**Kick-off: 250 kW enclosed gas generator set**

Rental firms that serve gas well sites need power where there is no grid. They want a natural gas generator set in a weather house on a drag skid, fuelled by the site's own gas. We plan 150 a year.

**Output**
- 250 kW continuous at power factor 0.8, 277/480 V, three phase, 60 Hz.
- Into a short circuit, at least 2.5 times rated current, so that the site's breakers trip.
- 25% overspeed without damage (NEMA MG 1).

**Engine, already contracted**
- 19 litre turbocharged inline six, 280 kW at 1,800 rpm, 24 V starting.
- SAE 0 housing, SAE 18 flywheel. Its own bearings locate the crankshaft endwise.

**Transport**
- At most 6.5 m long, 2.4 m wide and 3.2 m high, with nothing taken off. At most 7.5 t dry.
- Winched over rough ground from either end, or lifted from either side on forks up to 180 x 80 mm.

**Site**
- Outdoors and unattended, in driving rain. Alternator and electrical boxes to IP23.
- With the doors open, no 12 mm test finger may reach a moving part.
- Routine service from the ground, through doors that open at least 90 degrees and stay open by themselves.
- An emergency stop that works with all doors shut.

**Connections**
- Gas: 2 inch NPT male pipe, 25 to 50 mbar.
- Load cables: two-hole NEMA lugs, 1/2 inch bolts 44.45 mm apart.
- Yard supply for the batteries: 120 V, 15 A, NEMA 5-15.

**Our shop**
We are a sheet metal and electrical machine works. There is no money for press tools or dies made for this product. Final assembly has two fitters and one overhead crane.

---

**What the brief comes down to**

- Current: 250 kW / 0.8 = 312.5 kVA, and 312.5 kVA / (1.732 x 480 V) = 376 A.
- Poles: 120 x 60 Hz / 1,800 rpm = 4.
- Torque: 280 kW / 188.5 rad/s = 1,485 N m. Overspeed is 2,250 rpm.
- Gas: at 35% efficiency and 9.5 kWh/m3, 280 kW burns about 84 m3/h.
- The hard handling cases are a winch pull at the middle of one end, and a lift on two forks.

**Design decisions**

1. **Cool air meets the machines first.** Air enters at the rear and through four of the doors, passes alternator and engine, and is pushed through a radiator at the front. A fan that sucked through the radiator would blow its 270 kW of jacket heat over the engine and alternator. The two water circuits reject 305 kW. At a 25 K rise that takes 305 / (1.2 x 25) = 10 m3/s.

2. **The silencer stands in the outgoing air.** A 990 mm hood turns the hot air upward, past a silencer 450 mm in diameter. Without the hood the set would be shorter, but the silencer would go on the roof. The ridge is at 2,720 mm, so the silencer alone would reach 3,170 mm. That leaves 30 mm under the limit for saddles, outlet and rain cap.

3. **One alternator bearing, not two.** Three 1.5 mm spring steel discs join the rotor to the flywheel, and the engine carries that end. A two-bearing machine would fit the length, but it adds a coupling and a shaft alignment for two fitters. The rear 6314 bearing floats 2 mm each way, because the crankshaft already locates the rotor.

4. **Excitation that survives a short circuit.** Excitation taken from the output terminals dies when a fault pulls their voltage down. A permanent magnet generator on the shaft's end feeds the regulator whatever the output does. The fault current should hold at about 1.1 kA, an estimate still to be tested.

5. **A winding for 277 V loads.** The stator has 48 slots and a 400 mm stack, with 20 turns a phase at two-thirds pitch, which cancels the third harmonic. 4.44 x 60 x 20 x 0.063 Wb x 0.827 = 277 V. The air gap opens from 2 mm at the pole's middle to 4.6 mm at its tips, for a sine wave.

6. **Field coils held at overspeed.** An 80 x 12 mm S355 bar lies through each pole shoe and over both coil ends. Each end pulls with an estimated 11 kN, 34.5 mm from the core. 11,000 x 34.5 / 1,920 mm3 = 198 MPa. The bar's own overhang, 0.39 kg at a radius of 158 mm, adds 3.4 kN at 26 mm, or 47 MPa. Together that is about 245 MPa, against a yield of 355 MPa.

7. **Skid for winch and forks.** Two 266 x 148 mm beams lie under the walls, with a 170 x 8 mm pipe across each end.
   - Winch: at friction 0.7 the pull is 42 kN. On the pipe's 1,832 mm span, 42,000 x 1,832 / 4 / 157,500 mm3 = 122 MPa.
   - Forks: the pockets are 200 x 100 mm inside. They cut away the beam's lower flange, so the pocket tube must carry its force. With 6.17 t spread evenly, the moment at the rear pocket is 18.5 kN m a beam. That is 73 kN in 78 x 10 mm of tube wall, or about 94 MPa before local bending. Walls of 6 mm would save 66 kg, but at about 156 MPa they are too near yield for a lifted load. The tube's round corners leave a groove at the flange's cut ends, 1 mm wide at the top and 20 mm at the foot. The weld must fill it to the flange's full 13 mm: 73,000 / (78 x 13) = 72 MPa, where a 5 mm throat would carry 187 MPa.

8. **A soft-mounted power unit.** Engine and alternator, about 3,200 kg, stand on six rubber mounts rated 700 kg each. The mounts sit on an inner frame bolted to the skid. Whatever crosses from frame to engine bends: the gas hose, the water hoses and the exhaust bellows.

9. **Folded panels are the house's frame.** A welded tube frame with skins needs a jig and much welding. Posts, sills and headers folded from 2 mm sheet with 55 mm returns are stiff enough to screw together. The returns also take the door seals.

10. **Doors that hold themselves.** There are three a side. A spring passes its shortest length at 28 degrees. Below that it shuts the door, and above it pushes the door against a rubber stop at 110 degrees.

11. **A guard that breathes.** The belt fan turns at 1,800 x 240 / 360 = 1,200 rpm. Its guard has 1.1 m2 of open mesh against the shroud's 0.95 m2 hole, so the guard isn't the throttle. The mesh openings are 11.5 mm.

12. **Power out and stopping.** Copper bars of 40 x 10 mm carry 376 / 400 = 0.94 A/mm2 through a 400 A breaker to the lug pads. The breaker runs at 94% of its rating without a break, and a standard one in a closed box is good for 80%. It must be a type rated for 100%, or a larger one. Two stop buttons in series, one of them on the outside wall, cut starter, ignition, gas valves and field. There are two gas valves, so one may stick.

**Making**

- **Laser and brake:** house, guards, boxes and the inner frame's rails. Corners need reliefs, and holes must stay clear of the bends.
- **Saw, bend and weld:** skid and exhaust pipes. Seats for earth bolts stay unpainted.
- **Sand casting, then turning:** alternator adaptor, end bracket and rotor fan. At 150 a year a pattern pays and a die doesn't. Machined faces carry stock.
- **Turning:** shaft and hub, with ground seats. The alternator's frame is welded, relieved, then bored and faced in one setting.
- **Stacking and winding:** cores and coils, impregnated together.
- **Bought:** engine, radiator, fan, mounts, breaker, controller, magnet generator, batteries, charger, gas train, hinges, latches, seals and mesh.

**Assembly**

1. Weld and paint the skid. Bolt on the inner frame and its mounts.
2. Build and balance the rotor, thread it into the stator, and close the end bracket.
3. Couple alternator and engine on the floor, and lower them together with the crane.
4. Fit fan, guards, radiator, gas train, batteries, boxes and wiring.
5. Stand the bulkhead and walls. Add the hood with its silencer, then the exhaust pipe.
6. Hang the doors. Close rear louvre and roof, fill, and test under load.

**Check against the brief**

| Target | Verdict |
|---|---|
| 250 kW, 480 V, 60 Hz | To be tested. Output plus 16 kW of loss needs 266 kW. If the fan's estimated 12 kW comes out of the engine's 280 kW, 2 kW is left, and the charging alternator can use that up. Before release the engine's maker must say whether the 280 kW is net of the fan, and whether it holds on the site's gas, whose analysis we need from the buyer. If not, the set needs a thriftier fan or a lower rating, which the buyer would have to agree. |
| 2.5 times current into a fault | To be tested; estimate 2.9 |
| 25% overspeed | To be tested; coil bars at about 245 MPa of 355 |
| Length 6.5 m | Met: 5.85 m over hood and skid |
| Width 2.4 m | Met: 2.08 m over the drag pipes' caps |
| Height 3.2 m | Met: 2.88 m with the rain cap open |
| 7.5 t dry | To be weighed; estimate 6.17 t |
| Winching | To be tested; 122 MPa in the pipe |
| Forks 180 x 80 mm | They fit, with 20 mm to spare each way. The lift is to be proof-tested; about 94 MPa in the pocket's wall. |
| IP23 | To be tested by spraying |
| Unattended running | To be tested. The controller watches speed, oil pressure, water heat and water level, and a tank keeps the sump full. How long its oil lasts has to be worked out. |
| 12 mm finger | To be tested. Two gaps behind the guard let the finger in, but it is 80 mm long and reaches nothing that moves. One is 20 mm wide, where the crank nose enters the engine: the crank's axis is at 610 mm, its radius is 70 mm and the guard tray's lower edge is at 420 mm, which leaves 120 mm. The other is 12 mm wide, at the charging alternator's bracket: the tray's slot begins 295 mm from the crank's axis and the damper ends at 170 mm, which leaves 125 mm. |
| Doors 90 degrees, self-holding | Opening met: 110 degrees. Holding missed in wind: it takes 18 N m to pull a door back, which is 25 Pa of wind on a rear door's 1.4 m2 at a 0.51 m lever. Each door needs a catch that locks it open, sized for the site's wind, which the brief doesn't give. The catch can't act on the door's holder: 20 m/s of wind is 240 Pa, or 171 N m. At 92 mm from the hinge that is 1.9 kN in the holder's rod, 54 mm under the one M10 screw that it hangs from. A separate stay, and its place behind the shut door, have to be worked out. |
| Service from the ground | Missed for a full coolant refill, which goes through a roof hatch. Both circuits must instead be pumped full from the ground through their drain valves; how the air gets out at the top has to be worked out. Topping up is done at a bottle beside the far front door. Reach to filters and plugs is to be tested. |
| SAE 0 and SAE 18 faces | Met: spigot 647.6 mm in 647.7, discs 571.45 mm in 571.5 |
| Stop with doors shut | Met: one button is outside on the far wall, 1.4 m up |
| Gas, lugs, yard supply | Met: 2 inch NPT socket, 44.45 mm pads, NEMA 5-15 inlet. The run at 25 mbar is to be tested. |
| No press tools or dies | To be confirmed. House and castings need none, but the alternator's laminations must suit dies that the shop already has. |
| Two fitters, one crane | To be tested on the first build |

Three trade-offs remain. The fan's tips clear the shroud by 17 mm and the engine may rock by 8 mm, so only the first 9 mm of the fan's lift can be used. The spindle's slots therefore end at 8 mm; a lift of 20 mm would run the tips 11 mm into the shroud. That takes up 16 mm of belt, or 0.7%, and whether a worn belt still tightens is to be tested. If it doesn't, it needs a sprung idler. At full lift and full rock 1 mm is left, so the rocking must be worked out from the mounts' stiffness, and the shroud's hole widened if it is more. The terminal housing must come off before the alternator can be slung out. The walls are bare painted steel, so they do little against noise.

The model below still lacks three things, and each holds up its release:
- door catches
- coolant filling from the ground
- a breaker rated for 100%, or a larger one

design.py (build123d, millimetres) builds the pieces and their assembly, and ends with product, the parts list, where each made piece names the folder of its shop programs. Its other words: bodies: what moves as one, the first standing still; joins: how the copies of a body hold; joints: a tree, each at 0 in the pose drawn; stops: copies that meet at the end of a range; loops: pins that close a linkage; couples: gears, screws, belts and cables; springs: their two ends; order: each copy with the way it comes from, and how far; show: about six seconds of the product at work; yearly: how many are made in a year; spec: the ratings, loads, sizes and flows of such a product; drives: what moves each axis; harnesses: wires and cables with their ends, holds and runs, cut to length. Part 1 of 9:

FILE: design.py
"""Enclosed natural gas generator set, 250 kW, 277/480 V, 60 Hz, on a drag skid.

x = 0 is the seam between hood and house, y = 0 the crankshaft, z = 0 the floor.
"""
from functools import cache
from math import asin, cos, degrees, radians, sin, sqrt, tan
from typing import NamedTuple

from build123d import *


O, X, Y, Z = Vector(0, 0, 0), Vector(1, 0, 0), Vector(0, 1, 0), Vector(0, 0, 1)
NEAR, FAR = BOTH = (-1, 1)
ADD, CUT = Mode.ADD, Mode.SUBTRACT
T = 2  # sheet of the house, the guards and the boxes

# Fasteners: grade 8.8, the rotor's plain bolts 10.9. Bolts in tapped holes are set with thread locker, but for those of conductors and earths, which have conical washers.
PITCH = {4: 0.7, 5: 0.8, 6: 1, 8: 1.25, 10: 1.5, 12: 1.75, 16: 2}
CLEAR = {4: 4.5, 5: 5.5, 6: 6.6, 8: 9, 10: 11, 12: 13.5, 16: 17.5}
HEXAGON = {5: (8, 3.5, 4.7), 6: (10, 4, 5.2), 8: (13, 5.3, 6.8), 10: (16, 6.4, 8.4), 12: (18, 7.5, 10.8), 16: (24, 10, 14.8)}  # across flats, head, nut
WASHER = {6: (6.4, 12, 1.6), 12: (13, 24, 2.5)}
SPRING_WASHER = {5: (5.3, 11, 1.2), 10: (10.5, 23, 2.5), 12: (13, 29, 3)}  # DIN 6796
FLANGED = {6: (14.2, 1.1), 8: (17.9, 1.5), 10: (21.8, 2)}  # flange bolts and nuts: the flange's diameter and thickness
TERMINAL_SCREW_L = 8
SCREW_D, SCREW_L, SCREW_CLEAR, SCREW_PILOT = 6.3, 16, 7, 5  # tapping screws
RIVET_D, RIVET_GRIP, RIVET_HOLE = 5, 6, 5.2

# Skid
SKID_L, SKID_H, SKID_X = 5816, 266, 1944
RUNNER_Y, RUNNER_W, RUNNER_WEB, RUNNER_FLANGE = 916, 148, 8, 13
COPE, NOSE_L, NOSE_ANGLE, NOSE_T = 229, 220, 27, 12
DRAG_D, DRAG_WALL, DRAG_L, DRAG_AT, DRAG_Z = 170, 8, 2060, 2750, 166
CAP_D, CAP_T = 206, 10
FORK_XS, FORK_W, FORK_H, FORK_WALL = (1366, 2186), 220, 120, 10
ANCHOR_D, ANCHOR_PITCH, ANCHOR_X, ANCHOR_OUT = 20, 958, 2000, 48
CROSS_XS, CROSS_H, CROSS_WEB, CROSS_FLANGE, CROSS_GAUGE = (76, 640, 2390, 3100, 3988), 152, 7, 10, 42
CROSS_TOP, CROSS_L = SKID_H - RUNNER_FLANGE, 2 * RUNNER_Y - RUNNER_WEB
PAN_T = 3
WEB_HOLES, WEB_HOLE_D = [(3688, 126), (3734, 31)], 13.5
DRAIN_D, DRAIN_TAIL, DRAINS = 22, 30, {"water": (340, 180), "charge water": (420, 180), "oil": (1700, 170), "pan": (1900, FORK_H + PAN_T + 12)}  # valves in the far runner's web
ANGLE_LEG, ANGLE_T = 50, 6
DECK_X, DECK_L, DECK_W, DECK_T, TREAD_PITCH = 4070, 490, 1890, 4, 60
DECK_BEARER_L = 2 * RUNNER_Y - RUNNER_W - 4  # it stiffens the deck's free edge

# Inner frame and mounts
RAIL_X, RAIL_END, RAIL_IN, RAIL_W, RAIL_TOP, RAIL_T = 10, 3540, 570, 200, 520, 8
LIFT_XS, LIFT_D = (480, 3300), 60
TIE_XS, TIE, TIE_WALL, TIE_LAP = (250, 2750), 80, 5, 180  # under the rails, so that the alternator's end bracket comes off in the set
MOUNT_XS, MOUNT_Y, MOUNT_TOP, MOUNT_H, MOUNT_BASE, MOUNT_HOLES = (840, 2170, 2950), 490, 390, 55, 6, 150
MOUNT_SEAT_L, MOUNT_SEAT_W, MOUNT_SEAT_H, MOUNT_SEAT_T = 260, 150, 75, 10
BEAM_W, BEAM_T, BEAM_WEB_H, FOOT_REACH = 120, 15, 70, 545
BRACKET_W, BRACKET_H, BRACKET_T, BRACKET_HOLES, GUSSET_T = 170, 190, 12, (84, 85), 10

# Engine, 19 litres; x from the face of the flywheel housing, z from the crankshaft
SAE_X, CRANK_Z = 2262, 610
SAE_BORE, SAE_CIRCLE, SAE_OUTSIDE = 647.7, 679.5, 711  # SAE 0 housing
DISC_D, DISC_CIRCLE, DISC_FLOOR = 571.5, 542.9, 15.7  # SAE 18 flywheel
BORE, THROW, ROD_L, CYLINDER_PITCH, CRANK_PHASES = 159, 79.5, 290, 197, (30, 150, 270, 270, 150, 30)
JOURNAL_D, CRANKPIN_D, GUDGEON_D, BAY_L, ROD_W = 140, 100, 60, 141, 62
COVER_X, BLOCK_X, HOUSING_X, DECK_Z, HOUSING_PAD_Y, HOUSING_TOP, ENGINE_FOOT_Y = -1470, -1382, -172, 472, 385, 400, 290
CYLINDER_XS = [(BLOCK_X + HOUSING_X) / 2 + CYLINDER_PITCH * (k - 2.5) for k in range(6)]
TURBO_Y, TURBO_Z, TURBINE_X, COMPRESSOR_X, MIXER_X, MIXER_GAS_Z = 250, 950, -850, -640, -432, 800
FILTER_XS, FILTER_Y, FILTER_TOP = (-372, -242), -320, 250
SEPARATOR_AT, STARTER_AT, SOCKET_AT, SOCKET_PITCH = (-327, -520, 550), (HOUSING_X, -312, -170), (-30, -385, 412), 68
STARTER_STUDS, STARTER_STUD_L, SUMP_FEED_AT = [(-360, -105, 70), (-280, -105, 70)], 34, (-302, -230, -290)
LEVELLER_AT, LEVELLER, LEVELLER_PORTS = (-940, -420, -245), (84, 90, 90), [(60, -25, -18), (60, 22, -26)]  # the float valve that keeps the sump's level: its inlet and outlet
CHARGE_PUMP_AT, CHARGE_PUMP_OUTLET, BREATHER_PORT, BREATHER_WAY = (BLOCK_X, -445, 345), (-1290, -475, 420), (-560, -365, 32), Vector(-1, -2).normalized()
BELT_X, BELT_W, BELT_T, CRANK_PULLEY, FAN_PULLEY = -1620, 50, 5, 240, 360
SPINDLE_FOOT, SPINDLE_HOLES, SPINDLE_DROP, SPINDLE_TRAVEL, SPINDLE_LIFT = 12, (100, 80), 135, 20, 8  # the travel is downward, and the lift ends before the fan meets its shroud: 2168 to 2224 of belt
COVER_RISE, JACK_IN, JACK_LUG_T, JACK_L = 70, 20, 20, 80  # the gear cover's top over the fan's axis, and the screw that bears on it
CHARGING_AT, CHARGING_D, CHARGING_L, CHARGING_PULLEY, CHARGING_BELT_X, CHARGING_BELT_W = (-1622, 383, -40), 140, 190, 80, -1656, 28
SUMP_DRAIN_AT, LEVEL_SOCKET_AT = (-562, 195, -392), (-1428, -185, 750)

# Air cleaner
CLEANER_X, CLEANER_Z, CLEANER_FEET, AIR_D = 2385, 1483, (-265, 75), 127
SHELF_X, SHELF_END, SHELF_Z, SHELF_YS, SHELF_GUSSET_YS, SHELF_WING_Y, SHELF_T = 2140, 2490, 1264, (-300, 160), (-215, 130), -380, 5
AIR_HOSE = [(CLEANER_X, 215, CLEANER_Z), (CLEANER_X, 530, CLEANER_Z), (SAE_X + MIXER_X, 530, CRANK_Z + TURBO_Z), (SAE_X + MIXER_X, 350, CRANK_Z + TURBO_Z)]
HOSE_WALL, HOSE_GRIP, HOSE_STRETCH = 6, 45, 0.25

# Alternator: four poles, brushless, one bearing; x from the face of the flywheel housing
ADAPTOR_L, ADAPTOR_D, ADAPTOR_WALL, ADAPTOR_FLANGE = 250, 644, 16, 22
BAFFLE_X, BAFFLE_T, BAFFLE_GAP, THROAT_D = 234, 11, 5, 390  # the wall that shrouds the fan's blades; the pole wheel passes its eye
REGISTER_D, REGISTER_L, RING_D, RING_T, RING_CIRCLE = 632, 6, 730, 20, 694
OUTLET_X, OUTLET_L, OUTLET_Y, OUTLET_FLOOR, OUTLET_DROP, OUTLET_SLOPE, WINDOW_L, WINDOW_H = 70, 148, 378, 208, 238, 11, 100, 180
BARREL_D, BARREL_T, BARREL_X, BARREL_END = 650, 12, ADAPTOR_L + RING_T, 1000  # the plate, before the frame is bored through
BARREL_L = BARREL_END - RING_T - BARREL_X
FOOT_L, FOOT_IN, WEB_T = 260, 270, 12
CORE_X, CORE_L, STATOR_D, STATOR_BORE, AIR_GAP = 380, 400, 574, 380, 2
SLOTS, SLOT, SLOT_MOUTH, SLOT_LIP, WEDGE_T, WEDGE_OVER, HEAD_L, HEAD_D = 48, (13, 44), 7, 1, 3, 4, 100, 490
SKEW = 3.6  # degrees between slots and shaft: one slot pitch over the core, which takes the slot ripple out of the voltage
PAPER_T, PAPER_OVER, SEPARATOR_T, COLLAR_T = 0.5, 7, 1, 1.5  # class H insulation of aramid paper, which stands out of the slots
LAYER_RS = (STATOR_BORE / 2 + SLOT_LIP + WEDGE_T, STATOR_BORE / 2 + SLOT[1] - PAPER_T)  # the two coil sides of a slot lie between these radii
LANDING_BAR, BAR_OVER, LANDING_BARS, LANDING_AT, LANDING_LEAD = (30, 35), 20, 6, STATOR_D / 2, (8, 2)  # they lie on the pack's plain rim, so all its sheets are alike
LANDING_D = REGISTER_D - 0.2  # the bars are turned on the pack, true to its bore
POLE_W, SHOE_W, COIL_AT, SHOE_AT, COIL_T, POLE_END_L = 120, 196, 102, 152, 31, 16
POLE_FACE_R = 172  # the air gap opens from 2 to 4.6 toward the shoe's tips, for a sine wave
DAMPER_D, DAMPER_T, DAMPER_R, DAMPER_STEP = 8, 3, 177, 13
SUPPORT, SUPPORT_ROOM, SUPPORT_OVER = (80, 12), 0.8, DAMPER_T + POLE_END_L + COIL_T + 2  # the bars over the field coils' ends; the varnish fills their room
BALANCE_R, BALANCE_W, BALANCE_T, BALANCE_HOLES, WEIGHT_D = SHOE_AT + SUPPORT[1] / 2, 26, 6, 24, 24
BRACES, BRACE_L, BRACE_SEAT, BRACE_IN, BRACE_OUT = 3, 50, 136, 146, 168
BRACE_CAP, BRACE_SLEEVE, NUT_BAR = (56, 6), (13, 50), (20, 15)  # width and thickness; diameter and length; width and height
NUT_BAR_R = BRACE_OUT - BRACE_SLEEVE[1] - NUT_BAR[1] / 2
DISC_T, DISCS, DISC_BORE, CLAMP_T, HUB_CIRCLE = 1.5, 3, 130, 6, 190
PILOT_D, DISC_RIM = DISC_BORE - 0.02, DISC_D - 0.05  # ground location fits: the hub's spigot in the discs, and the discs in the flywheel
HUB_X, HUB_D, HUB_FLANGE, HUB_NECK, HUB_END = DISCS * DISC_T - DISC_FLOOR, 232, 30, 155, 95
HUB_SEAT, FAN_SEAT, CORE_SEAT, EXCITER_SEAT, BEARING_SEAT = 100, 110, 120, 85, 70
FAN_SECTION = [(HUB_END, 248), (HUB_END + 10, 248), (HUB_END + 16, 84, 10), (HUB_END + 75, 80)]
ROTOR_BLADES = 11
EXCITER_X, EXCITER_L, EXCITER_D, EXCITER_YOKE, EXCITER_BORE, EXCITER_GAP, EXCITER_CIRCLE = 930, 50, 384, 320, 224, 1, 354
EXCITER_POLES, EXCITER_POLE_W, EXCITER_COIL, EXCITER_SLOTS, EXCITER_SLOT = 8, 34, (122, 154, 14), 24, (9, 86, 106)
RECTIFIER_X, RECTIFIER_T, RECTIFIER_D, RECTIFIER_NECK, SINK_T, VENT_D, VENT_R, DIODE_R = 1020, 12, 190, 104, 5, 16, 64, 76
DIODE_STEP, SINK_SPREAD = 32, 116  # degrees between the diodes, and between the screws of a plate
RECTIFIER_RIM, FIELD_TERMINAL = 5, (64, 47)  # the rim that the plates bear on; radius and angle of the field lead's screw
VARISTOR, VARISTOR_STRAP = (34, 14, 28), 1
BEARING_X, BEARING_D, BEARING_W, BEARING_FLOAT, SHAFT_END = 1115, 150, 35, 2, 1160  # sealed bearing 6314; it floats, as the crankshaft locates the rotor
CIRCLIPS = {"Circlip": (BEARING_X + BEARING_W, 67, 2.5), "Hub circlip": (RECTIFIER_X + RECTIFIER_T, 81.5, 3)}  # DIN 471: x, groove, thickness
BRACKET_RIM, BRACKET_R, BRACKET_WALL, BRACKET_BACK, BRACKET_NOSE, BRACKET_HUB, BRACKET_HUB_D = 20, 308, 14, 142, 107, 160, 212
POST_D, POST_R, POST_RECESS, POST_RECESS_D = 44, 183, 5, EXCITER_D + 0.1  # the recess in the posts centres the exciter
CAP_OUTSIDE, CAP_CIRCLE, CAP_BORE, CAP_EYE, CAP_RECESS, OUTER_CAP_T, INNER_CAP_T = 200, 178, 134, 86, 4, 12, 14
CAP_SPIGOT, INNER_SPIGOT = BARREL_END + BRACKET_HUB - BEARING_X - BEARING_W - BEARING_FLOAT, BEARING_X - BEARING_FLOAT - BARREL_END - BRACKET_NOSE
MAGNET_D, MAGNET_XS, MAGNET_HUB_D, MAGNET_CUP, MAGNET_BOLT_X, MAGNET_PIN = 120, (25, 55), 82, 5, 30, (6, 8, 22)  # the magnet generator's rotor, from the shaft's end
MAGNET_CASE_D, MAGNET_CASE_L, MAGNET_FLANGE = 154, 60, 10
KEY, KEY_SUNK, KEY_ROOM = (63, 28, 16), 10, 6.4  # DIN 6885
KEY_SEATS = [(45, HUB_SEAT), (HUB_END + 37, FAN_SEAT)]
SHAFT_STEPS = [(-10, HUB_SEAT + 0.08), (HUB_END, FAN_SEAT + 0.09), (FAN_SECTION[-1][0], 136), (CORE_X, CORE_SEAT + 0.09), (CORE_X + CORE_L + 10, 100),
               (EXCITER_X, EXCITER_SEAT + 0.08), (BEARING_X, BEARING_SEAT + 0.02)]  # from x on, diameter with its interference
SHAFT_SPANS = [(start, end, d) for (start, d), end in zip(SHAFT_STEPS, [x for x, _ in SHAFT_STEPS[1:]] + [SHAFT_END])]
SHAFT_SEATS = [SHAFT_SPANS[k] for k in (0, 1, 3, 5, 6)]  # ground
LEADS_X, TRUNK_L, TRUNK_W = 833, 130, 150
EYE_D, EYE_R, EYE_RIM, EYE_FOOT, EYES = 32, 367, 38, 110, ((330, 0), (830, -35), (830, 35))  # lifting lugs: x and degrees from the top, round the centre of gravity
SEAT_XS, SEAT_W, SEAT_FLANGE, SEAT_T, SEAT_HOLES = (580, 905), 599, 55, 6, 556  # they reach under the housing's sides

# Cooling
RADIATOR_X, RADIATOR_L, RADIATOR_Y, RADIATOR_TOP, SIDE_T, SIDE_FLANGE = 4, 300, 660, 2010, 4, 70
CORE_ZS, CORE_HOLE = (650, 1870), 12  # coarse holes to ISO 273 for the core's bolts
FAN_Z, FAN_D, FAN_BLADES, SHROUD_X = 1240, 1070, 8, 504
GUARD_X, GUARD_Y, GUARD_ZS, GUARD_LIP = 772, 562, (CORE_ZS[0], 1815), 34
MESH_W, SIDE_MESH_W, MESH_H, MESH_PITCH, MESH_WIRE, MESH_LAP = 403, 208, 507, 13, 1.5, 10  # the windows in back, sides and top leave 1.1 m2 open, and the shroud's hole has 0.95
GUARD_RIB, GUARD_RIB_Y, GUARD_RIB_ZS, GUARD_STRAP, GUARD_STRAP_Z = (30, 3), 115, (770, 1805), (80, 360, 3), 1620
GUARD_FLOOR, GUARD_TRAY_L, GUARD_TRAY_T, GUARD_PLAY = 420, 295, 3, 8  # the tray under the belts; the play is round what rocks with the engine
GUARD_LAP, GUARD_BOLT_YS, TRAY_GUSSET_Y, CHARGING_SWING = 60, (195, 520), 230, 10  # the tray's wall laps inside the guard; the charging alternator moves so far each way
WATER_D, WATER_WALL, WATER_BEND, HOSE_GAP, BEAD, BEADED_END_L = 63.5, 2, 130, 20, (1.5, 6), 20
TOP_PIPE = [(830, -120, 1690), (830, -120, 1880), (660, 330, 1935), (500, 330, 1935)]
PIPE_STAY_T, PIPE_STAY_FOOT, PIPE_STAY_HOLES = 6, -175, (78, 40)
STUB_X, PUMP_STUB = 365, (840, 620, 590)  # the ends of the radiator's stubs and of the water pump's
CHARGE_CORE_XS, CHARGE_WATER_D, CHARGE_WATER_Y, CHARGE_WATER_ZS, TRAY_PIPE_XS, CHARGE_PIPE_X = (96, 144), 32, -430, (555, 615), (420, 835), 1012  # the aftercooler's own circuit
FILLER_Y, FILLER_XS, LEVEL_SWITCH_AT = 250, (0, sum(CHARGE_CORE_XS) / 2), (330, -300, 1960)
RADIATOR_DRAINS = [(0, 500, -8), (FILLER_XS[1], 440, -8)]
BOTTLE, BOTTLE_AT, BOTTLE_HOLES = (220, 120, 400), (570, 1500), 440  # beside the far front door

# Exhaust
RISER_X, RISER_Z, FLANGE_D, FLANGE_CIRCLE, FLANGE_T, GASKET_BORE, GASKET_T = 1266, 1750, 254, 216, 12, 141, 1.5  # 5 inch flange
BELLOWS_L, BELLOWS_FOLDS = 340, 21  # for the 12 mm by which the hot pipe grows across it: 0.8 a fold
HANGER_LUG, HANGER_ROD = (50, 8), 60
EXHAUST_D, EXHAUST_WALL, EXHAUST_BEND, EXHAUST_KINK, STUB_Y, LAGGING_D = 127, 4, 200, 250, 620, 200
SILENCER_Z, SILENCER_D, SILENCER_L, END_T, BAFFLE_YS = 2340, 450, 1500, 3, (-280, 60)
STUB_END, BAND_CLIP_L, TRANSFER_L, TRANSFER_HOLE = -300, 80, 520, 16
STACK_Y, STACK_FOOT, STACK_TOP, FLAP_OPEN = -540, 60, 2720, 75  # the rain cap would stand in balance at 88 degrees
WEEP_D, CONDENSATE_D, CONDENSATE_WALL, CONDENSATE_BEND, CONDENSATE_Y, CONDENSATE_RUN, GROMMET = 20, 12, 1.5, 36, 400, 600, (20, 28, 3)  # the silencer's drain
BEARER, BEARER_WALL, BEARER_Z, SADDLE_T, SADDLE_FOOT, SADDLE_YS = 50, 4, 2010, 4, 80, (-520, 520)
SLEEVE_D, SLEEVE_PLAY, SADDLE_SLIDE = 14, 0.5, 8  # the near saddle slides, as the hot shell grows by 6 mm
UPRIGHT_L, UPRIGHT_W, UPRIGHT_T = 1520, 80, 6

# Gas train, oil tank and batteries
GAS_D, GAS_WALL, GAS_PITCH, GAS_GRIP, GAS_BEND = 60.3, 3.9, 2.209, 18, 180  # 2 inch NPT; all such threads are on bought fittings, and are drawn without their taper
GAS_Y, GAS_Z, GAS_STAND_XS, STRAP_T, ANCHOR_W, ANCHOR_T = 690, 660, (2291, 3400), 3, 100, 6
COCK_X, GAS_FILTER_X, GAS_VALVE_XS, GAS_UNIT_L = 3150, 2850, (2650, 2450), 200
REGULATOR_X, REGULATOR_Z, DIAPHRAGM_D, DIAPHRAGM_Z = 2070, 790, 156, 80
NIPPLE_L, UNION_L, WELD_NIPPLE_L = GAS_VALVE_XS[1] - REGULATOR_X - GAS_UNIT_L, COCK_X - GAS_FILTER_X - GAS_UNIT_L, 80
GAS_WAY = [(COCK_X + GAS_UNIT_L / 2 - GAS_GRIP + WELD_NIPPLE_L, GAS_Y, GAS_Z), (3530, GAS_Y, GAS_Z), (3830, GAS_Y, 360), (4050, GAS_Y, 360)]
GAS_HOSE = [(REGULATOR_X - GAS_UNIT_L / 2, GAS_Y, REGULATOR_Z), (SAE_X + MIXER_X, GAS_Y, REGULATOR_Z), (SAE_X + MIXER_X, GAS_Y, CRANK_Z + MIXER_GAS_Z), (SAE_X + MIXER_X, 357, CRANK_Z + MIXER_GAS_Z)]
GAS_ELBOW_R, GAS_ARCH_R, BRAID_D, FERRULE_L, UNION_NUT, GAS_SOCKET_D = 51, 260, 68, 25, (76, 40), 76
VENT_HOSE = [(2046, 560, 838), (2180, 560, 897), (2226, 560, 545), (2226, 988, 545)]  # from the regulator's vent to the open air
VENT_HOSE_D, VENT_HOSE_BEND, VENT_THREAD, VENT_PITCH, VENT_GRIP, VENT_BORE = 34, 85, 26.7, 1.814, 12, 19  # 3/4 inch NPT
TANK_X, TANK_Y, TANK_Z, TANK_D, TANK_L, BAND_W, TANK_PORT, TANK_PORT_D = 2535, -720, 655, 230, 520, 40, 85, 22
FILLER_D, FILLER_BORE, FILLER_NECK = 60, 50, (TANK_D / 2 - 10, TANK_D / 2 + 32)
BATTERY, BATTERY_GAP, BATTERY_X, BATTERY_Y, TRAY_T, TRAY_H, HOLD_DOWN = (353, 175, 190), 0.5, 1150, -690, 3, 35, (30, 3)
CHARGE_FUSE_AT, ALTERNATOR_FUSE_AT, FUSE_HOLDER, FUSE_TAB = (1820, 462), (1580, 390), (44, 24, 22), 3

# Terminal housing, breaker box and control box
HOUSING_MID, HOUSING_L, HOUSING_W, HOUSING_Z, HOUSING_H, LIP = SAE_X + LEADS_X, 646, 600, 980, 678, 28
BOX_L, BOX_DEPTH, BOX_Z, BOX_H = 520, 305, 1070, 480
WINDOW_Z, BOX_WINDOW = 1226, (310, 138)
BUS_W, BUS_T, BUS_BEND, BAR_EDGE, POLE_PITCH, BUS_Z, LUG_Z, CT_Z = 40, 10, 10, 20, 70, 1270, 1175, 1215
BOARD, BOARD_Y, BOARD_CORNER, STAND_SPAN, STAND_T = (440, 200, 15), -160, 8, 390, 4
CLEAT, LEAD_PITCH, LEAD_ROW, THIN_LEADS_D, THIN_LEADS_AT = (140, 200, 10), 29, 17, 6, (30, 48)
LEAD_SLOT = (23, 52)  # for the two leads of a pole; their lugs pass it
SENSING_Y, BOND_Y = -38, -340  # terminals in the bars, so that no contact is pressed through the board
BRIDGE_H, BRIDGE_L, BRIDGE_W, BRIDGE_T, BRIDGE_HOLES, EAR_T = 188, 380, 160, 3, (300, 120), 10
BREAKER, BREAKER_Z, BREAKER_STUD, BREAKER_PAD, TOGGLE_TRAVEL = (280, 103, 274), 1100, 115, 30, 30
PAD_Z, PAD_HOLE, PAD_PITCH = 865, 14.25, 44.45  # NEMA pad for the load cables
BAR_SUPPORT, BAR_SUPPORT_Z, BAR_CLEAT = (BOX_L - 16, 25, 30), 945, (40, 4)  # the insulating beam that holds the load bars apart
BARRIER, BARRIER_GRIP, BARRIER_HEAD, BARRIER_PLAY = (3, 72, 123), 20, (8, 5), 0.2  # the breaker's interphase barriers slide into its T-slots, and the box's cover shuts them in
EARTH_PITCH, EARTH_Z, FOOT_EARTH = 45, 900, 60
GLAND_PLATE, GLAND_PLATE_AT, WELL_DEPTH, WELL_LIP = (380, 130, 3), (35, -215), 270, 28
GLAND_BORES = {16: 7, 20: 12, 32: 18}  # thread: cable
DIN_Z, DIN_L = 940, 340  # hat rail 35 x 7.5
FUSE_W, FUSE_HALF, STRIP_HALF, TERMINAL_Y, BUTTON_L, CONTROLLER = 17.8, 42, 28, HOUSING_W / 2 + 35, 48, (230, 170)
RAIL_DEVICES = {"Sensing fuse": -100, "Control fuse": -20, "Terminal strip": 80}
REGULATOR_BOARD, REGULATOR_HOLES, REGULATOR_HOLE, REGULATOR_AT, STANDOFF = (150, 110, 1.6), (135, 95), 4.3, (235, 150), (7.1, 10)

# House
HOUSE_L, HALF_W, WALL_TOP, EAVES, SKIRT, RETURN, POST_BEND = 4064, 990, 2556, 2616, 74, 55, 4
ROOF_SLOPE, ROOF_PANELS, BOW_W, BOW_T, ROOF_SCREW_PITCH = 6, 4, 60, 3, 275
SEAM_CAP_W, SEAM_TAPE, ROOF_BOLT_L, ROOF_WASHER = 70, (3, 2), 16, (16, 2)  # the tape's thickness, free and squeezed
NUT_PLATE, BOW_BOLT_IN = (44, 6), 29  # the plate reaches to the wall's bend, so that the wind's lift doesn't fold the flange
HATCH, HATCH_H, HATCH_X = 280, 30, 220  # over the radiator's caps
FRONT_W, DOOR_W, NARROW_POST_W, WIDE_POST_W, WIDE_DOOR_W = 749, 875, 102, 128, 1029
POST_XS = (FRONT_W + DOOR_W, FRONT_W + 2 * DOOR_W + NARROW_POST_W)
CORNER_X = POST_XS[1] + WIDE_POST_W + WIDE_DOOR_W
BAYS = {"front": (FRONT_W + DOOR_W / 2, DOOR_W, -1), "middle": (POST_XS[1] - DOOR_W / 2, DOOR_W, 1), "rear": (CORNER_X - WIDE_DOOR_W / 2, WIDE_DOOR_W, 1)}  # middle, width, hinge side
DOOR_Z, DOOR_H = 1293, 1416
SILL_TOP, HEADER_Z = DOOR_Z - DOOR_H / 2, DOOR_Z + DOOR_H / 2
SEAM_ZS, SEAM_IN, END_SCREW_ZS = (380, 530, 2080, 2480), 34, (520, 1170, 1820, 2470)
BASE_BOLT_Z, SILL_PITCH = 291, {DOOR_W: 305, WIDE_DOOR_W: 362}
BASE_BOLT_XS = [50, 330, 620, POST_XS[0] + NARROW_POST_W / 2, POST_XS[1] + WIDE_POST_W / 2, HOUSE_L - 50] + [x + k * SILL_PITCH[w] for x, w, _ in BAYS.values() for k in (-1, 0, 1)]
CABLE_HOLE, SILL_HOLE_AT, CORNER_HOLE_AT, SPARE_HOLE_ZS = 90, (2928, 457), (3825, 480), (1788, 1854)
SPARE_HOLE_IN = 20  # at 12 the holes would lie in the die and be drawn oval
INLET_AT, INLET_D, CHARGER_AT, CHARGER_HOLES = (1485, 471), 44, (1410, 2254), (150, 296)
INLET_SHELL = (52, 70, 12)  # over the inlet's terminals: diameter, length and thread
OUTER_STOP_AT = (3850, 1400)  # in the far wall

# Hood and rear louvre
HOOD_L, HOOD_TOP, HOOD_FOOT, HOOD_SOLE = 990, 2610, 312, 200
HOOD_KNEE = HOOD_FOOT + HOOD_L - T - HOOD_SOLE  # the floor slopes at 45 degrees
HOOD_BOLT_X, HOOD_BOLT_SPAN, HOOD_BOLT_Z, HOOD_BOLT_PITCH = -640, 310, 1755, 364
HOOD_NUT_PLATE, HOOD_RIB, HOOD_LAP = (42, 8), (40, 3), 40
HOOD_INSIDE = HALF_W - RETURN - 5  # laps and ribs lie between the sides' returns
REAR_L, REAR_Y, REAR_ZS, REAR_SCREW_X, TAB = 133, 986, (445, 2598), 4170, 34
REAR_SLATS, REAR_SLAT_Z, REAR_SLAT_PITCH = 7, 1488, 269
REAR_SLAT_W, REAR_SLAT_LIP, REAR_SLAT_ANGLE, REAR_SLAT_BEND = 188, 71, 55, 6  # each slat overlaps the next by 27
REAR_FASCIA, REAR_UPSTAND, REAR_DRIP, REAR_FALL = 165, 130, 14, 2  # head and tray overlap the end slats; the tray falls outward by so many degrees
REAR_SCREENS, REAR_SCREEN, REAR_MESH, REAR_WIRE, REAR_EDGING = 3, (654, 2144), (76.2, 12.7), 2, 22

# Doors
DOOR_GAP, DOOR_T, DOOR_SWING, SEAL_W, SEAL_SQUEEZE = 5, 42, 110, 14, 4
CORNER_LEG = 40
HINGE_D, HINGE_L, HINGE_SPAN, HINGE_OUT, HINGE_LEAF = 16, 106, 1056, 9, 37
LOUVRE_MARGINS, LOUVRE_H, LOUVRE_DEPTH, TRIM_W = (185, 73), 1210, 192, 18  # margins: at the latch and at the hinges
SLAT_PITCH, SLAT_Z, SLAT_FACE, SLAT_RISE, SLAT_BACK, SCREEN_CELL = 329, 73, 150, 76, 110, (75, 25)
TRIM_RIVETS = {DOOR_W: (-206, 206), WIDE_DOOR_W: (-305, 0, 305)}
LATCH_IN, LATCH_DISH = 87, 84
TONGUE_W, TONGUE_T, TONGUE_LAP, SPINDLE = 40, 6, 10, 9

# Door holders: x from the hinge along the shut door, y from the hinge inward, z from the header's underside
HOLDER_PIVOT, HOLDER_SWIVEL = Vector(62, 73), Vector(215, 87)  # on the door, and under the header
HOLDER_ROD_D, HOLDER_ROD_L, HOLDER_ROD_Z, HOLDER_EYE, HOLDER_THREAD_L = 10, 300, -52, (20, 12), 45  # eye bolt DIN 444
ARM_W, ARM_T, ARM_RIM, ARM_RISE, ARM_SLOPE, ARM_BENDS = 20, 8, 13, 12, 14, (24, 150, 12)
GUIDE_W, GUIDE_T, GUIDE_FOOT, GUIDE_WINDOW, GUIDE_CORNER = 40, 20, -68, 22, 2
SET_COLLAR, SET_SCREW, SPRING_SEAT = (20, 10), (5, 8), 30  # DIN 705
HOLDER_SPRING_D, HOLDER_WIRE, HOLDER_COILS, HOLDER_FREE_L = 20, 2.5, 33, 226
BUFFER_D, BUFFER_L, THRUST_WASHER, SWIVEL_WASHER_T = 20, 15, (20, 4), 1.5
PIVOT_SCREW, SWIVEL_SCREW, PIVOT_PLAY = (10, 25, 8, 13), (12, 10, 10, 12), 0.25  # shoulder and thread, each with its length
SWIVEL_PLATE_T, SWIVEL_PLATE_L, SWIVEL_RIM, HOLDER_EAR_T, HOLDER_EAR_RIM = 8, 300, 22, 10, 13
DOOR_GUSSET, DOOR_GUSSET_Y, DOOR_GUSSET_T = 148, 30, 5

TIE_MOUNT, TIE_MOUNT_H = 25, 7
ENGINE_PLUGS = [Vector(SAE_X, 0, CRANK_Z + z) + SOCKET_AT for z in (0, SOCKET_PITCH)]
POST_TIE_Z, POST_TIE_PITCH, POST_TIES = 1950, 370, 4
LUGS = {10: (22, 3, 15, 48), 12: (28, 4, 21, 60)}  # stud: the palm's width and thickness, the barrel, the reach
CHARGING_LUG = (22, 3, 9, 42)


# ---------------------------------------------------------------- Sketches and features

def route(points, radii, closed=False):
    """A wire through points, with its corners rounded."""
    spots, corners, edges = [Vector(p) for p in points], [], []
    for k, (p, r) in enumerate(zip(spots, radii)):
        if r and (closed or 0 < k < len(spots) - 1):
            u, v = (spots[k - 1] - p).normalized(), (spots[(k + 1) % len(spots)] - p).normalized()
            setback = r / tan(radians(u.get_angle(v)) / 2)
            corners.append((p + u * setback, -u, p + v * setback))
        else:
            corners.append((p, None, p))
    for k, (start, heading, end) in enumerate(corners):
        following = corners[(k + 1) % len(corners)][0]
        if heading is not None:
            edges.append(Edge.make_tangent_arc(start, heading, end))
        if (closed or k < len(corners) - 1) and (following - end).length > 1e-6:
            edges.append(Edge.make_line(end, following))
    return Wire(edges)


def outline(corners):
    """A sketch with these corners; a third number rounds the corner."""
    if not isinstance(corners, list):
        return corners
    return Face(route([c[:2] for c in corners], [sum(c[2:]) for c in corners], closed=True))


def oblong(u0, u1, v0, v1, r=0):
    return [(u, v, r) if r else (u, v) for u, v in ((u0, v0), (u1, v0), (u1, v1), (u0, v1))]


def centred(wide, high, r=0, u=0, v=0):
    return oblong(u - wide / 2, u + wide / 2, v - high / 2, v + high / 2, r)


def mirrored(half):
    """The corners of an outline that is symmetric about u = 0."""
    return half + [(-u, *rest) for u, *rest in half[::-1] if u]


def disc(d, u=0, v=0):
    return Pos(u, v) * Face(Wire.make_circle(d / 2))


def branch_hole(d, u=0, v=0):
    """For a tube in a drum that lies along u. The laser cuts square to the sheet, so the hole is wider round the drum."""
    return Pos(u, v) * Rot(0, 0, 90) * Face(Wire.make_ellipse(d / 2 + 0.5, d / 2 + 0.05))


def polar(r, angle):
    return r * cos(radians(angle)), r * sin(radians(angle))


def hexagon(flats):
    return [polar(flats / sqrt(3), 60 * k) for k in range(6)]


def around(sketch, count, start=0):
    return [Rot(0, 0, start + 360 * k / count) * outline(sketch) for k in range(count)]


def spaced(pitch, count, middle=0):
    return [middle + pitch * (k - (count - 1) / 2) for k in range(count)]


def bend_radius(t):
    return t if t < 6 else 1.5 * t if t < 12 else 2 * t


def folded(points, t=T):
    """The section of a folded sheet. The metal lies to the left of the points; a third number is an inside radius."""
    spots, face, back = [Vector(p[:2]) for p in points], [], []
    lefts = [Z.cross(b - a).normalized() for a, b in zip(spots, spots[1:])]
    for point, p, m, n in zip(points, spots, lefts[:1] + lefts, lefts + lefts[-1:]):
        q, turn, r = p + (m + n) * t / (1 + m.dot(n)), round(m.cross(n).Z, 6), sum(point[2:]) or bend_radius(t)
        face.append((p.X, p.Y, turn and r + t * (turn > 0)))
        back.append((q.X, q.Y, turn and r + t * (turn < 0)))
    return face + back[::-1]


def pad(axis, start, end, *sketches, mode=ADD):
    """Extrudes sketches along an axis. They are drawn in (y, z), (x, z) or (x, y)."""
    plane = Plane(axis * start, x_dir=Y if axis == X else X, z_dir=-Y if axis == Y else axis)
    extrude([plane * outline(sketch) for sketch in sketches], end - start, dir=axis, mode=mode)


def turned(profile, axis=X, at=O, mode=ADD):
    """Revolves a profile of (along, radius) about an axis."""
    revolve(Plane(at, x_dir=axis, z_dir=Y if axis.Z else Z) * outline(profile), Axis(at, axis), mode=mode)


def piped(points, d, radius, bore=0, mode=ADD):
    """Sweeps a rod or tube along points. radius: of all bends, or one for each point."""
    section = Face(Wire.make_circle(d / 2), [Wire.make_circle(bore / 2)] if bore else [])
    sweep(Plane(points[0], z_dir=Vector(points[1]) - Vector(points[0])) * section, route(points, radius if isinstance(radius, tuple) else [radius] * len(points)), mode=mode)


class Flange(NamedTuple):
    """A folded edge: its height, its lip (outward if positive), and how far it stops short of the edge's two ends."""
    high: float
    lip: float = 0
    start: float = 0
    end: float = 0


def pan(plane, corners, flanges, t=T, radius=0):
    """A sheet on a plane. Its corners run anticlockwise, and the numbered edges are folded up, with reliefs."""
    zone, count = (radius or bend_radius(t)) + t + 1, len(corners)
    extrude(plane * outline(corners), t, dir=plane.z_dir)
    for mode in (CUT, ADD):
        for k, (high, lip, start, end) in flanges.items():
            a, b = (plane.from_local_coords(corners[n % count][:2]) for n in (k, k + 1))
            start, end = start or zone * ((k - 1) % count in flanges), end or zone * ((k + 1) % count in flanges)
            along, over = (b - a).normalized(), t * (mode == CUT)
            top = high - t * (lip > 0)
            section = oblong(-zone, t, 0, t) if mode == CUT else folded([(-zone, 0), (0, 0, radius), (0, top)] + [(lip, top)] * bool(lip), t)
            across = Plane(a + along * (start - over), x_dir=along.cross(plane.z_dir), z_dir=-along)
            extrude(across * outline(section), (b - a).length - start - end + 2 * over, dir=along, mode=mode)
            for corner, way, short in ((a, along, start), (b, -along, end)):
                if mode == CUT and short == zone:
                    extrude(Plane(corner - way * zone, across.x_dir, across.z_dir) * outline(section), 2 * zone, dir=way, mode=CUT)


def site(x, y, z, way=Z):
    """The place of a fastener: under its head, which points this way."""
    return Plane((x, y, z), z_dir=way).location


def sunk(places, depth):
    return [place * Pos(0, 0, -depth) for place in places]


def behind(places, grip):
    """The places of the nuts on these bolts."""
    return [place * Rot(180, 0, 0) for place in sunk(places, grip)]


def within(frame, places):
    return [frame * place for place in places]


def bolt_circle(x, d, count, way=X, start=0.5):
    return [site(x, *polar(d / 2, 360 * (k + start) / count), way) for k in range(count)]


def holes(places, d, depth, home=Pos()):
    """Drills at the fasteners' places. home: where the piece lies in their frame."""
    with Locations(*within(home.inverse(), places)):
        Cylinder(d / 2, depth, align=(Align.CENTER, Align.CENTER, Align.MAX), mode=CUT)


def heads(places, flats):
    """Adds the heads of a bought unit's own bolts and plugs."""
    with Locations(*sunk(places, 3)):
        add(extrude(outline(hexagon(flats)), 3 + flats / 2, mode=Mode.PRIVATE))


def plate(sketch, t, *cutouts, axis=Z):
    with BuildPart() as piece:
        pad(axis, 0, t, sketch)
        if cutouts:
            pad(axis, 0, t, *cutouts, mode=CUT)
    return piece.part


def bar(axis, start, end, section, hollow=None):
    with BuildPart() as piece:
        pad(axis, start, end, section)
        if hollow:
            pad(axis, start, end, hollow, mode=CUT)
    return piece.part


def tube(axis, start, end, d, wall):
    return bar(axis, start, end, disc(d), disc(d - 2 * wall))


def box_tube(half, wide, high, wall):
    return bar(Y, -half, half, centred(wide, high, 2 * wall, v=high / 2), centred(wide - 2 * wall, high - 2 * wall, wall, v=high / 2))


def bent_tube(points, d, wall, radius):
    """A tube or hose, with its first point at the origin."""
    with BuildPart() as piece:
        piped([Vector(p) - Vector(points[0]) for p in points], d, radius, d - 2 * wall)
    return piece.part


def other_hand(part):
    with BuildPart() as piece:
        mirror(part, Plane.XZ)
    return piece.part


# ---------------------------------------------------------------- Standard parts

def hexagon_head(flats, high):
    bevel = flats / sqrt(3) - flats / 2
    pad(Z, 0, high, hexagon(flats))
    turned([(0, 0), (0, flats / 2), (bevel, flats / 2 + 1.25 * bevel), (high - bevel, flats / 2 + 1.25 * bevel), (high, flats / 2), (high, 0)], Z, mode=Mode.INTERSECT)


def make_bolt(d, length):
    with BuildPart() as bolt:
        hexagon_head(*HEXAGON[d][:2])
        pad(Z, -length, 0, disc(d))
    return bolt.part


def make_nut(d):
    flats, _, high = HEXAGON[d]
    with BuildPart() as nut:
        hexagon_head(flats, high)
        pad(Z, 0, high, disc(d), mode=CUT)
    return nut.part


def make_lock_nut(d):
    flats, _, high = HEXAGON[d]
    with BuildPart() as nut:
        hexagon_head(flats, high)
        turned([(high, 0), (high, 0.47 * flats), (high + 0.3 * d, 0.4 * flats), (high + 0.3 * d, 0)], Z)
        pad(Z, 0, high + d, disc(d), mode=CUT)
    return nut.part


def make_flange_bolt(d, length):
    (flats, high, _), (flange, t) = HEXAGON[d], FLANGED[d]
    with BuildPart() as bolt:
        hexagon_head(flats, high + t)
        turned([(-length, 0), (-length, d / 2), (0, d / 2), (0, flange / 2), (t, flange / 2), (t, 0)], Z)
    return bolt.part


def make_flange_nut(d):
    (flats, _, high), (flange, t) = HEXAGON[d], FLANGED[d]
    with BuildPart() as nut:
        hexagon_head(flats, high + t)
        pad(Z, 0, t, disc(flange))
        pad(Z, 0, high + t, disc(d), mode=CUT)
    return nut.part


def make_hood_nut_plate():
    """It spreads a bolt's pull over the hood's return."""
    wide, t = HOOD_NUT_PLATE
    return plate(centred(wide, wide, 4), t, disc(10))


def make_terminal_screw():
    """With its captive conical washer."""
    _, washer, t = SPRING_WASHER[5]
    with BuildPart() as screw:
        turned([(t - TERMINAL_SCREW_L, 0), (t - TERMINAL_SCREW_L, 2.5), (0, 2.5), (0, washer / 2), (t, washer / 2), (t, 4.25), (t + 5, 4.25), (t + 5, 0)], Z)
        pad(Z, t + 2.5, t + 5, hexagon(4), mode=CUT)
    return screw.part


def make_spring_washer(d):
    """Conical, and pressed flat by its bolt."""
    bore, outside, t = SPRING_WASHER[d]
    return plate(disc(outside), t, disc(bore))


def make_terminal_nut():
    """M12, with its conical washer captive."""
    (flats, _, high), outside, t = HEXAGON[12], WASHER[12][1], SPRING_WASHER[12][2]
    with BuildPart() as nut:
        hexagon_head(flats, high + t)
        pad(Z, 0, t, disc(outside))
        pad(Z, 0, high + t, disc(12), mode=CUT)
    return nut.part


def make_washer(d):
    bore, outside, t = WASHER[d]
    return plate(disc(outside), t, disc(bore))


def make_cap_screw(d, length):
    with BuildPart() as screw:
        turned([(-length, 0), (-length, d / 2), (0, d / 2), (0, 0.75 * d + 0.5), (d, 0.75 * d + 0.5), (d, 0)], Z)
        pad(Z, d / 2, d, hexagon(round(0.75 * d)), mode=CUT)
    return screw.part


def make_button_screw(d, length):
    with BuildPart() as screw:
        turned([(-length, 0), (-length, d / 2), (0, d / 2), (0, 0.95 * d), (0.1 * d, 0.95 * d), (0.42 * d, 0.72 * d, d), (0.55 * d, 0.38 * d), (0.55 * d, 0)], Z)
        pad(Z, 0.15 * d, d, hexagon(0.6 * d), mode=CUT)
    return screw.part


def make_tapping_screw():
    with BuildPart() as screw:
        turned([(-SCREW_L, 0), (-SCREW_L, 0.65), (5 - SCREW_L, SCREW_D / 2), (0, SCREW_D / 2), (0, 6), (3, 6), (5.2, 4), (5.2, 0)], Z)
        pad(Z, 2.4, 5.2, centred(6, 1.2), centred(1.2, 6), mode=CUT)
    return screw.part


def make_rivet():
    head = [(0, RIVET_D / 2), (0, 4.4), (1.6, 3.5), (2.7, 1.8), (3, 0)]
    with BuildPart() as rivet:
        turned(head + [(-RIVET_GRIP - z, r) for z, r in head[::-1]], Z)
    return rivet.part


# ---------------------------------------------------------------- Skid and inner frame

RAIL_BOLTS = [site(x + CROSS_GAUGE, side * (RAIL_IN + 120), CROSS_TOP + RAIL_T) for x in CROSS_XS[:4] for side in BOTH]
MOUNTS = [Pos(x, side * MOUNT_Y, MOUNT_TOP - MOUNT_H) * Rot(0, 0, 90 - 90 * side) for x in MOUNT_XS for side in BOTH]
MOUNT_BOLTS = [site(x, 0, MOUNT_BASE) for x in spaced(MOUNT_HOLES, 2)]
BASE_BOLTS = {side: [site(x, side * HALF_W, BASE_BOLT_Z, Y * side) for x in BASE_BOLT_XS] for side in BOTH}
ANGLE_HOME = {side: Pos(HOUSE_L / 2, side * (HALF_W - T), SKID_H) * Rot(0, 0, 90 + 90 * side) for side in BOTH}


def angle_section(leg, t):
    return [(0, 0), (leg, 0), (leg, t), (t, t), (t, leg), (0, leg)]

def beam_section(wide, high, web, flange):
    return mirrored([(wide / 2, 0), (wide / 2, flange), (web / 2, flange), (web / 2, high - flange), (wide / 2, high - flange), (wide / 2, high)])


def runner_nose(end):
    """What is cut from under the end of a runner, in (x, z)."""
    slope = tan(radians(NOSE_ANGLE))
    return [(end * (SKID_L / 2 + x), z) for x, z in ((-NOSE_L - 20, -20 * slope), (20, -20 * slope), (20, (NOSE_L + 20) * slope))]


def runner(side):
    half = SKID_L / 2
    with BuildPart() as beam:
        pad(X, -half, half, beam_section(RUNNER_W, SKID_H, RUNNER_WEB, RUNNER_FLANGE))
        for end in BOTH:
            pad(Y, -RUNNER_W, RUNNER_W, runner_nose(end), disc(DRAG_D + 0.2, end * DRAG_AT, DRAG_Z), mode=CUT)
            pad(Z, CROSS_TOP, SKID_H, oblong(end * (half - COPE), end * half, side * RUNNER_WEB / 2, side * RUNNER_W), mode=CUT)
        pad(Y, -RUNNER_W, RUNNER_W, *[centred(FORK_W, 2 * FORK_H, 2 * FORK_WALL, x - SKID_X) for x in FORK_XS], mode=CUT)
        pad(Z, 0, RUNNER_FLANGE, *[disc(ANCHOR_D, x, side * ANCHOR_OUT) for x in spaced(ANCHOR_PITCH, 6, ANCHOR_X - SKID_X)], mode=CUT)
        d, spots = (WEB_HOLE_D, WEB_HOLES) if side == NEAR else (DRAIN_D, DRAINS.values())
        holes([site(x - SKID_X, RUNNER_WEB / 2, z, Y) for x, z in spots], d, RUNNER_WEB)
    return beam.part


def make_runner():
    return runner(NEAR)


def make_far_runner():
    return runner(FAR)


def make_nose_plate():
    return plate(oblong(2 * NOSE_T, NOSE_L / cos(radians(NOSE_ANGLE)), -RUNNER_W / 2, RUNNER_W / 2), NOSE_T)


def make_drag_pipe():
    return tube(Y, -DRAG_L / 2, DRAG_L / 2, DRAG_D, DRAG_WALL)


def make_pipe_cap():
    return plate(disc(CAP_D), CAP_T)


def make_fork_tube():
    return box_tube(RUNNER_Y + RUNNER_WEB / 2, FORK_W, FORK_H, FORK_WALL)


def make_cross_member():
    with BuildPart() as member:
        pad(X, -CROSS_L / 2, CROSS_L / 2, beam_section(CROSS_H, CROSS_H, CROSS_WEB, CROSS_FLANGE))
        holes(RAIL_BOLTS[:2], CLEAR[16], RAIL_T + CROSS_FLANGE, Pos(CROSS_XS[0], 0, CROSS_TOP - CROSS_H) * Rot(0, 0, 90))
    return member.part


def make_drip_pan():
    return plate(oblong(CROSS_WEB / 2, CROSS_XS[2] - CROSS_XS[1] - CROSS_WEB / 2, -CROSS_L / 2, CROSS_L / 2), PAN_T)


def make_drain_valve():
    """Its hose tail passes the runner's web."""
    r = DRAIN_D / 2 - 0.1
    with BuildPart() as valve:
        turned([(-DRAIN_TAIL, 0), (-DRAIN_TAIL, 8), (-RUNNER_WEB, 8), (-RUNNER_WEB, r), (0, r), (0, 16), (46, 16), (46, 0)], Y)
        pad(Y, 46, 56, hexagon(17))
        pad(Z, 0, 26, disc(10, 0, 28))
        pad(Z, 23, 28, centred(52, 12, 5, 0, 28))
    return valve.part


def make_deck_bearer():
    return bar(Y, -DECK_BEARER_L / 2, DECK_BEARER_L / 2, angle_section(ANGLE_LEG, ANGLE_T))


def make_deck():
    tread = outline([(-24, 0), (0, -6), (24, 0), (0, 6)])
    xs, ys = spaced(TREAD_PITCH, DECK_L // TREAD_PITCH, DECK_L / 2), spaced(TREAD_PITCH, DECK_W // TREAD_PITCH)
    with BuildPart() as deck:
        pad(Z, 0, DECK_T, oblong(0, DECK_L, -DECK_W / 2, DECK_W / 2))
        pad(Z, DECK_T, DECK_T + 1.5, *[Pos(x, y) * Rot(0, 0, 45 + 90 * (i + k)) * tread for i, x in enumerate(xs) for k, y in enumerate(ys)])
    return deck.part


def base_angle(side):
    with BuildPart() as angle:
        pad(X, ANGLE_T - HOUSE_L / 2, HOUSE_L / 2 - ANGLE_T, angle_section(ANGLE_LEG, ANGLE_T))
        holes(BASE_BOLTS[side], CLEAR[8], T + ANGLE_T, ANGLE_HOME[side])
    return angle.part


def make_base_angle():
    return base_angle(NEAR)


def make_far_base_angle():
    return base_angle(FAR)


def frame_rail(side, m10_bolts):
    home, high = Pos(RAIL_X, side * RAIL_IN, CROSS_TOP), RAIL_TOP - CROSS_TOP
    with BuildPart() as rail:
        pad(X, 0, RAIL_END - RAIL_X, folded([(side * RAIL_W, high), (0, high), (0, 0), (side * RAIL_W, 0)][::side], RAIL_T))
        pad(Y, -RAIL_T, RAIL_T, *[disc(LIFT_D, x - RAIL_X, high / 2) for x in LIFT_XS], mode=CUT)
        holes(RAIL_BOLTS, CLEAR[16], RAIL_T, home)
        holes(RADIATOR_FEET, CLEAR[12], 20, home)
        holes(m10_bolts, CLEAR[10], 20, home)
        if side == NEAR:
            holes([fuse * FUSE_SCREW for fuse in (CHARGE_FUSE, ALTERNATOR_FUSE)], CLEAR[6], 20, home)
    return rail.part


def make_frame_rail():
    return frame_rail(NEAR, TANK_BOLTS + [RAIL_EARTH] + sunk(within(HOLD_DOWN_HOME, HOLD_DOWN_BOLTS), BATTERY[2]))


def make_far_frame_rail():
    return frame_rail(FAR, [stand * bolt for stand in GAS_STANDS for bolt in GAS_STAND_BOLTS])


def make_frame_tie():
    return box_tube(RAIL_IN + TIE_LAP, TIE, TIE, TIE_WALL)


def make_mount_seat():
    with BuildPart() as seat:
        pad(Y, RAIL_IN - MOUNT_Y - MOUNT_SEAT_W, RAIL_IN - MOUNT_Y, folded(mirrored([(MOUNT_SEAT_L / 2, -MOUNT_SEAT_H), (MOUNT_SEAT_L / 2, 0)]), MOUNT_SEAT_T))
        holes(MOUNT_BOLTS, CLEAR[12], MOUNT_BASE + MOUNT_SEAT_T)
    return seat.part


def make_rubber_mount():
    with BuildPart() as mount:
        pad(Z, 0, MOUNT_BASE, centred(MOUNT_HOLES + 36, 112, 30))
        turned([(MOUNT_BASE, 0), (MOUNT_BASE, 50), (28, 42), (28, 53), (MOUNT_H, 50, 8), (MOUNT_H, 0)], Z)
        holes(MOUNT_BOLTS, CLEAR[12], MOUNT_BASE)
        holes([site(0, 0, MOUNT_H)], 16, 32)
    return mount.part


def make_front_beam():
    return plate(centred(BEAM_W, 2 * FOOT_REACH, 10), BEAM_T, *[disc(CLEAR[16], 0, side * y) for y in (MOUNT_Y, ENGINE_FOOT_Y) for side in BOTH])


def make_beam_web():
    half = RAIL_IN - MOUNT_SEAT_W - 10
    return plate(mirrored([(half, 0), (half, -20), (half / 2, -BEAM_WEB_H)]), BEAM_T, axis=X)


def make_rear_bracket():
    heel = HOUSING_PAD_Y - MOUNT_Y
    with BuildPart() as bracket:
        pad(X, -BRACKET_W / 2, BRACKET_W / 2, folded([(heel, BRACKET_H), (heel, 0), (FOOT_REACH - MOUNT_Y, 0)], BRACKET_T))
        holes([site(0, 0, BRACKET_T)], CLEAR[16], BRACKET_T)
        holes(BRACKET_BOLTS, CLEAR[16], BRACKET_T, Pos(MOUNT_XS[1], MOUNT_Y, MOUNT_TOP))
    return bracket.part


def make_bracket_gusset():
    toe, top, snipe = FOOT_REACH - HOUSING_PAD_Y - BRACKET_T - 10, BRACKET_H - BRACKET_T - 8, bend_radius(BRACKET_T) + 2
    return plate([(snipe, 0), (toe, 0), (toe, 15), (15, top), (0, top), (0, snipe)], GUSSET_T, axis=X)


# ---------------------------------------------------------------- Engine and air cleaner

CRANK = Pos(SAE_X, 0, CRANK_Z)
SAE_BOLTS = bolt_circle(ADAPTOR_FLANGE, SAE_CIRCLE, 16)
FLYWHEEL_HOLES = bolt_circle(-DISC_FLOOR, DISC_CIRCLE, 6)
BRACKET_BOLTS = [site(x, side * (HOUSING_PAD_Y + BRACKET_T), z, Y * side) for side in BOTH
                 for x in spaced(BRACKET_HOLES[0], 2, MOUNT_XS[1]) for z in spaced(BRACKET_HOLES[1], 2, MOUNT_TOP + 115)]
ENGINE_FOOT_BOLTS = [site(MOUNT_XS[0], side * ENGINE_FOOT_Y, MOUNT_TOP + BEAM_T + 25) for side in BOTH]
SHELF_BOLTS = [site(SHELF_X + 50, y, CRANK_Z + HOUSING_TOP + SHELF_T) for y in spaced(130, 3, -45)]
STARTER_TERMINALS = [CRANK * Pos(STARTER_AT) * Pos(stud) for stud in STARTER_STUDS]
CHARGER_SEATS = sunk(STARTER_TERMINALS, -(LUGS[12][1] + CHARGING_LUG[1] + SPRING_WASHER[12][2] + HEXAGON[12][2]))  # the charger's rings lie under nuts of their own
SPINDLE_BOLTS = [site(SAE_X + COVER_X - SPINDLE_FOOT, y, z, -X) for y in spaced(SPINDLE_HOLES[0], 2) for z in spaced(SPINDLE_HOLES[1], 2, FAN_Z - SPINDLE_DROP)]
CLEANER_BOLTS = [site(x, y, SHELF_Z - SHELF_T, -Z) for x in spaced(130, 2, CLEANER_X) for y in CLEANER_FEET]
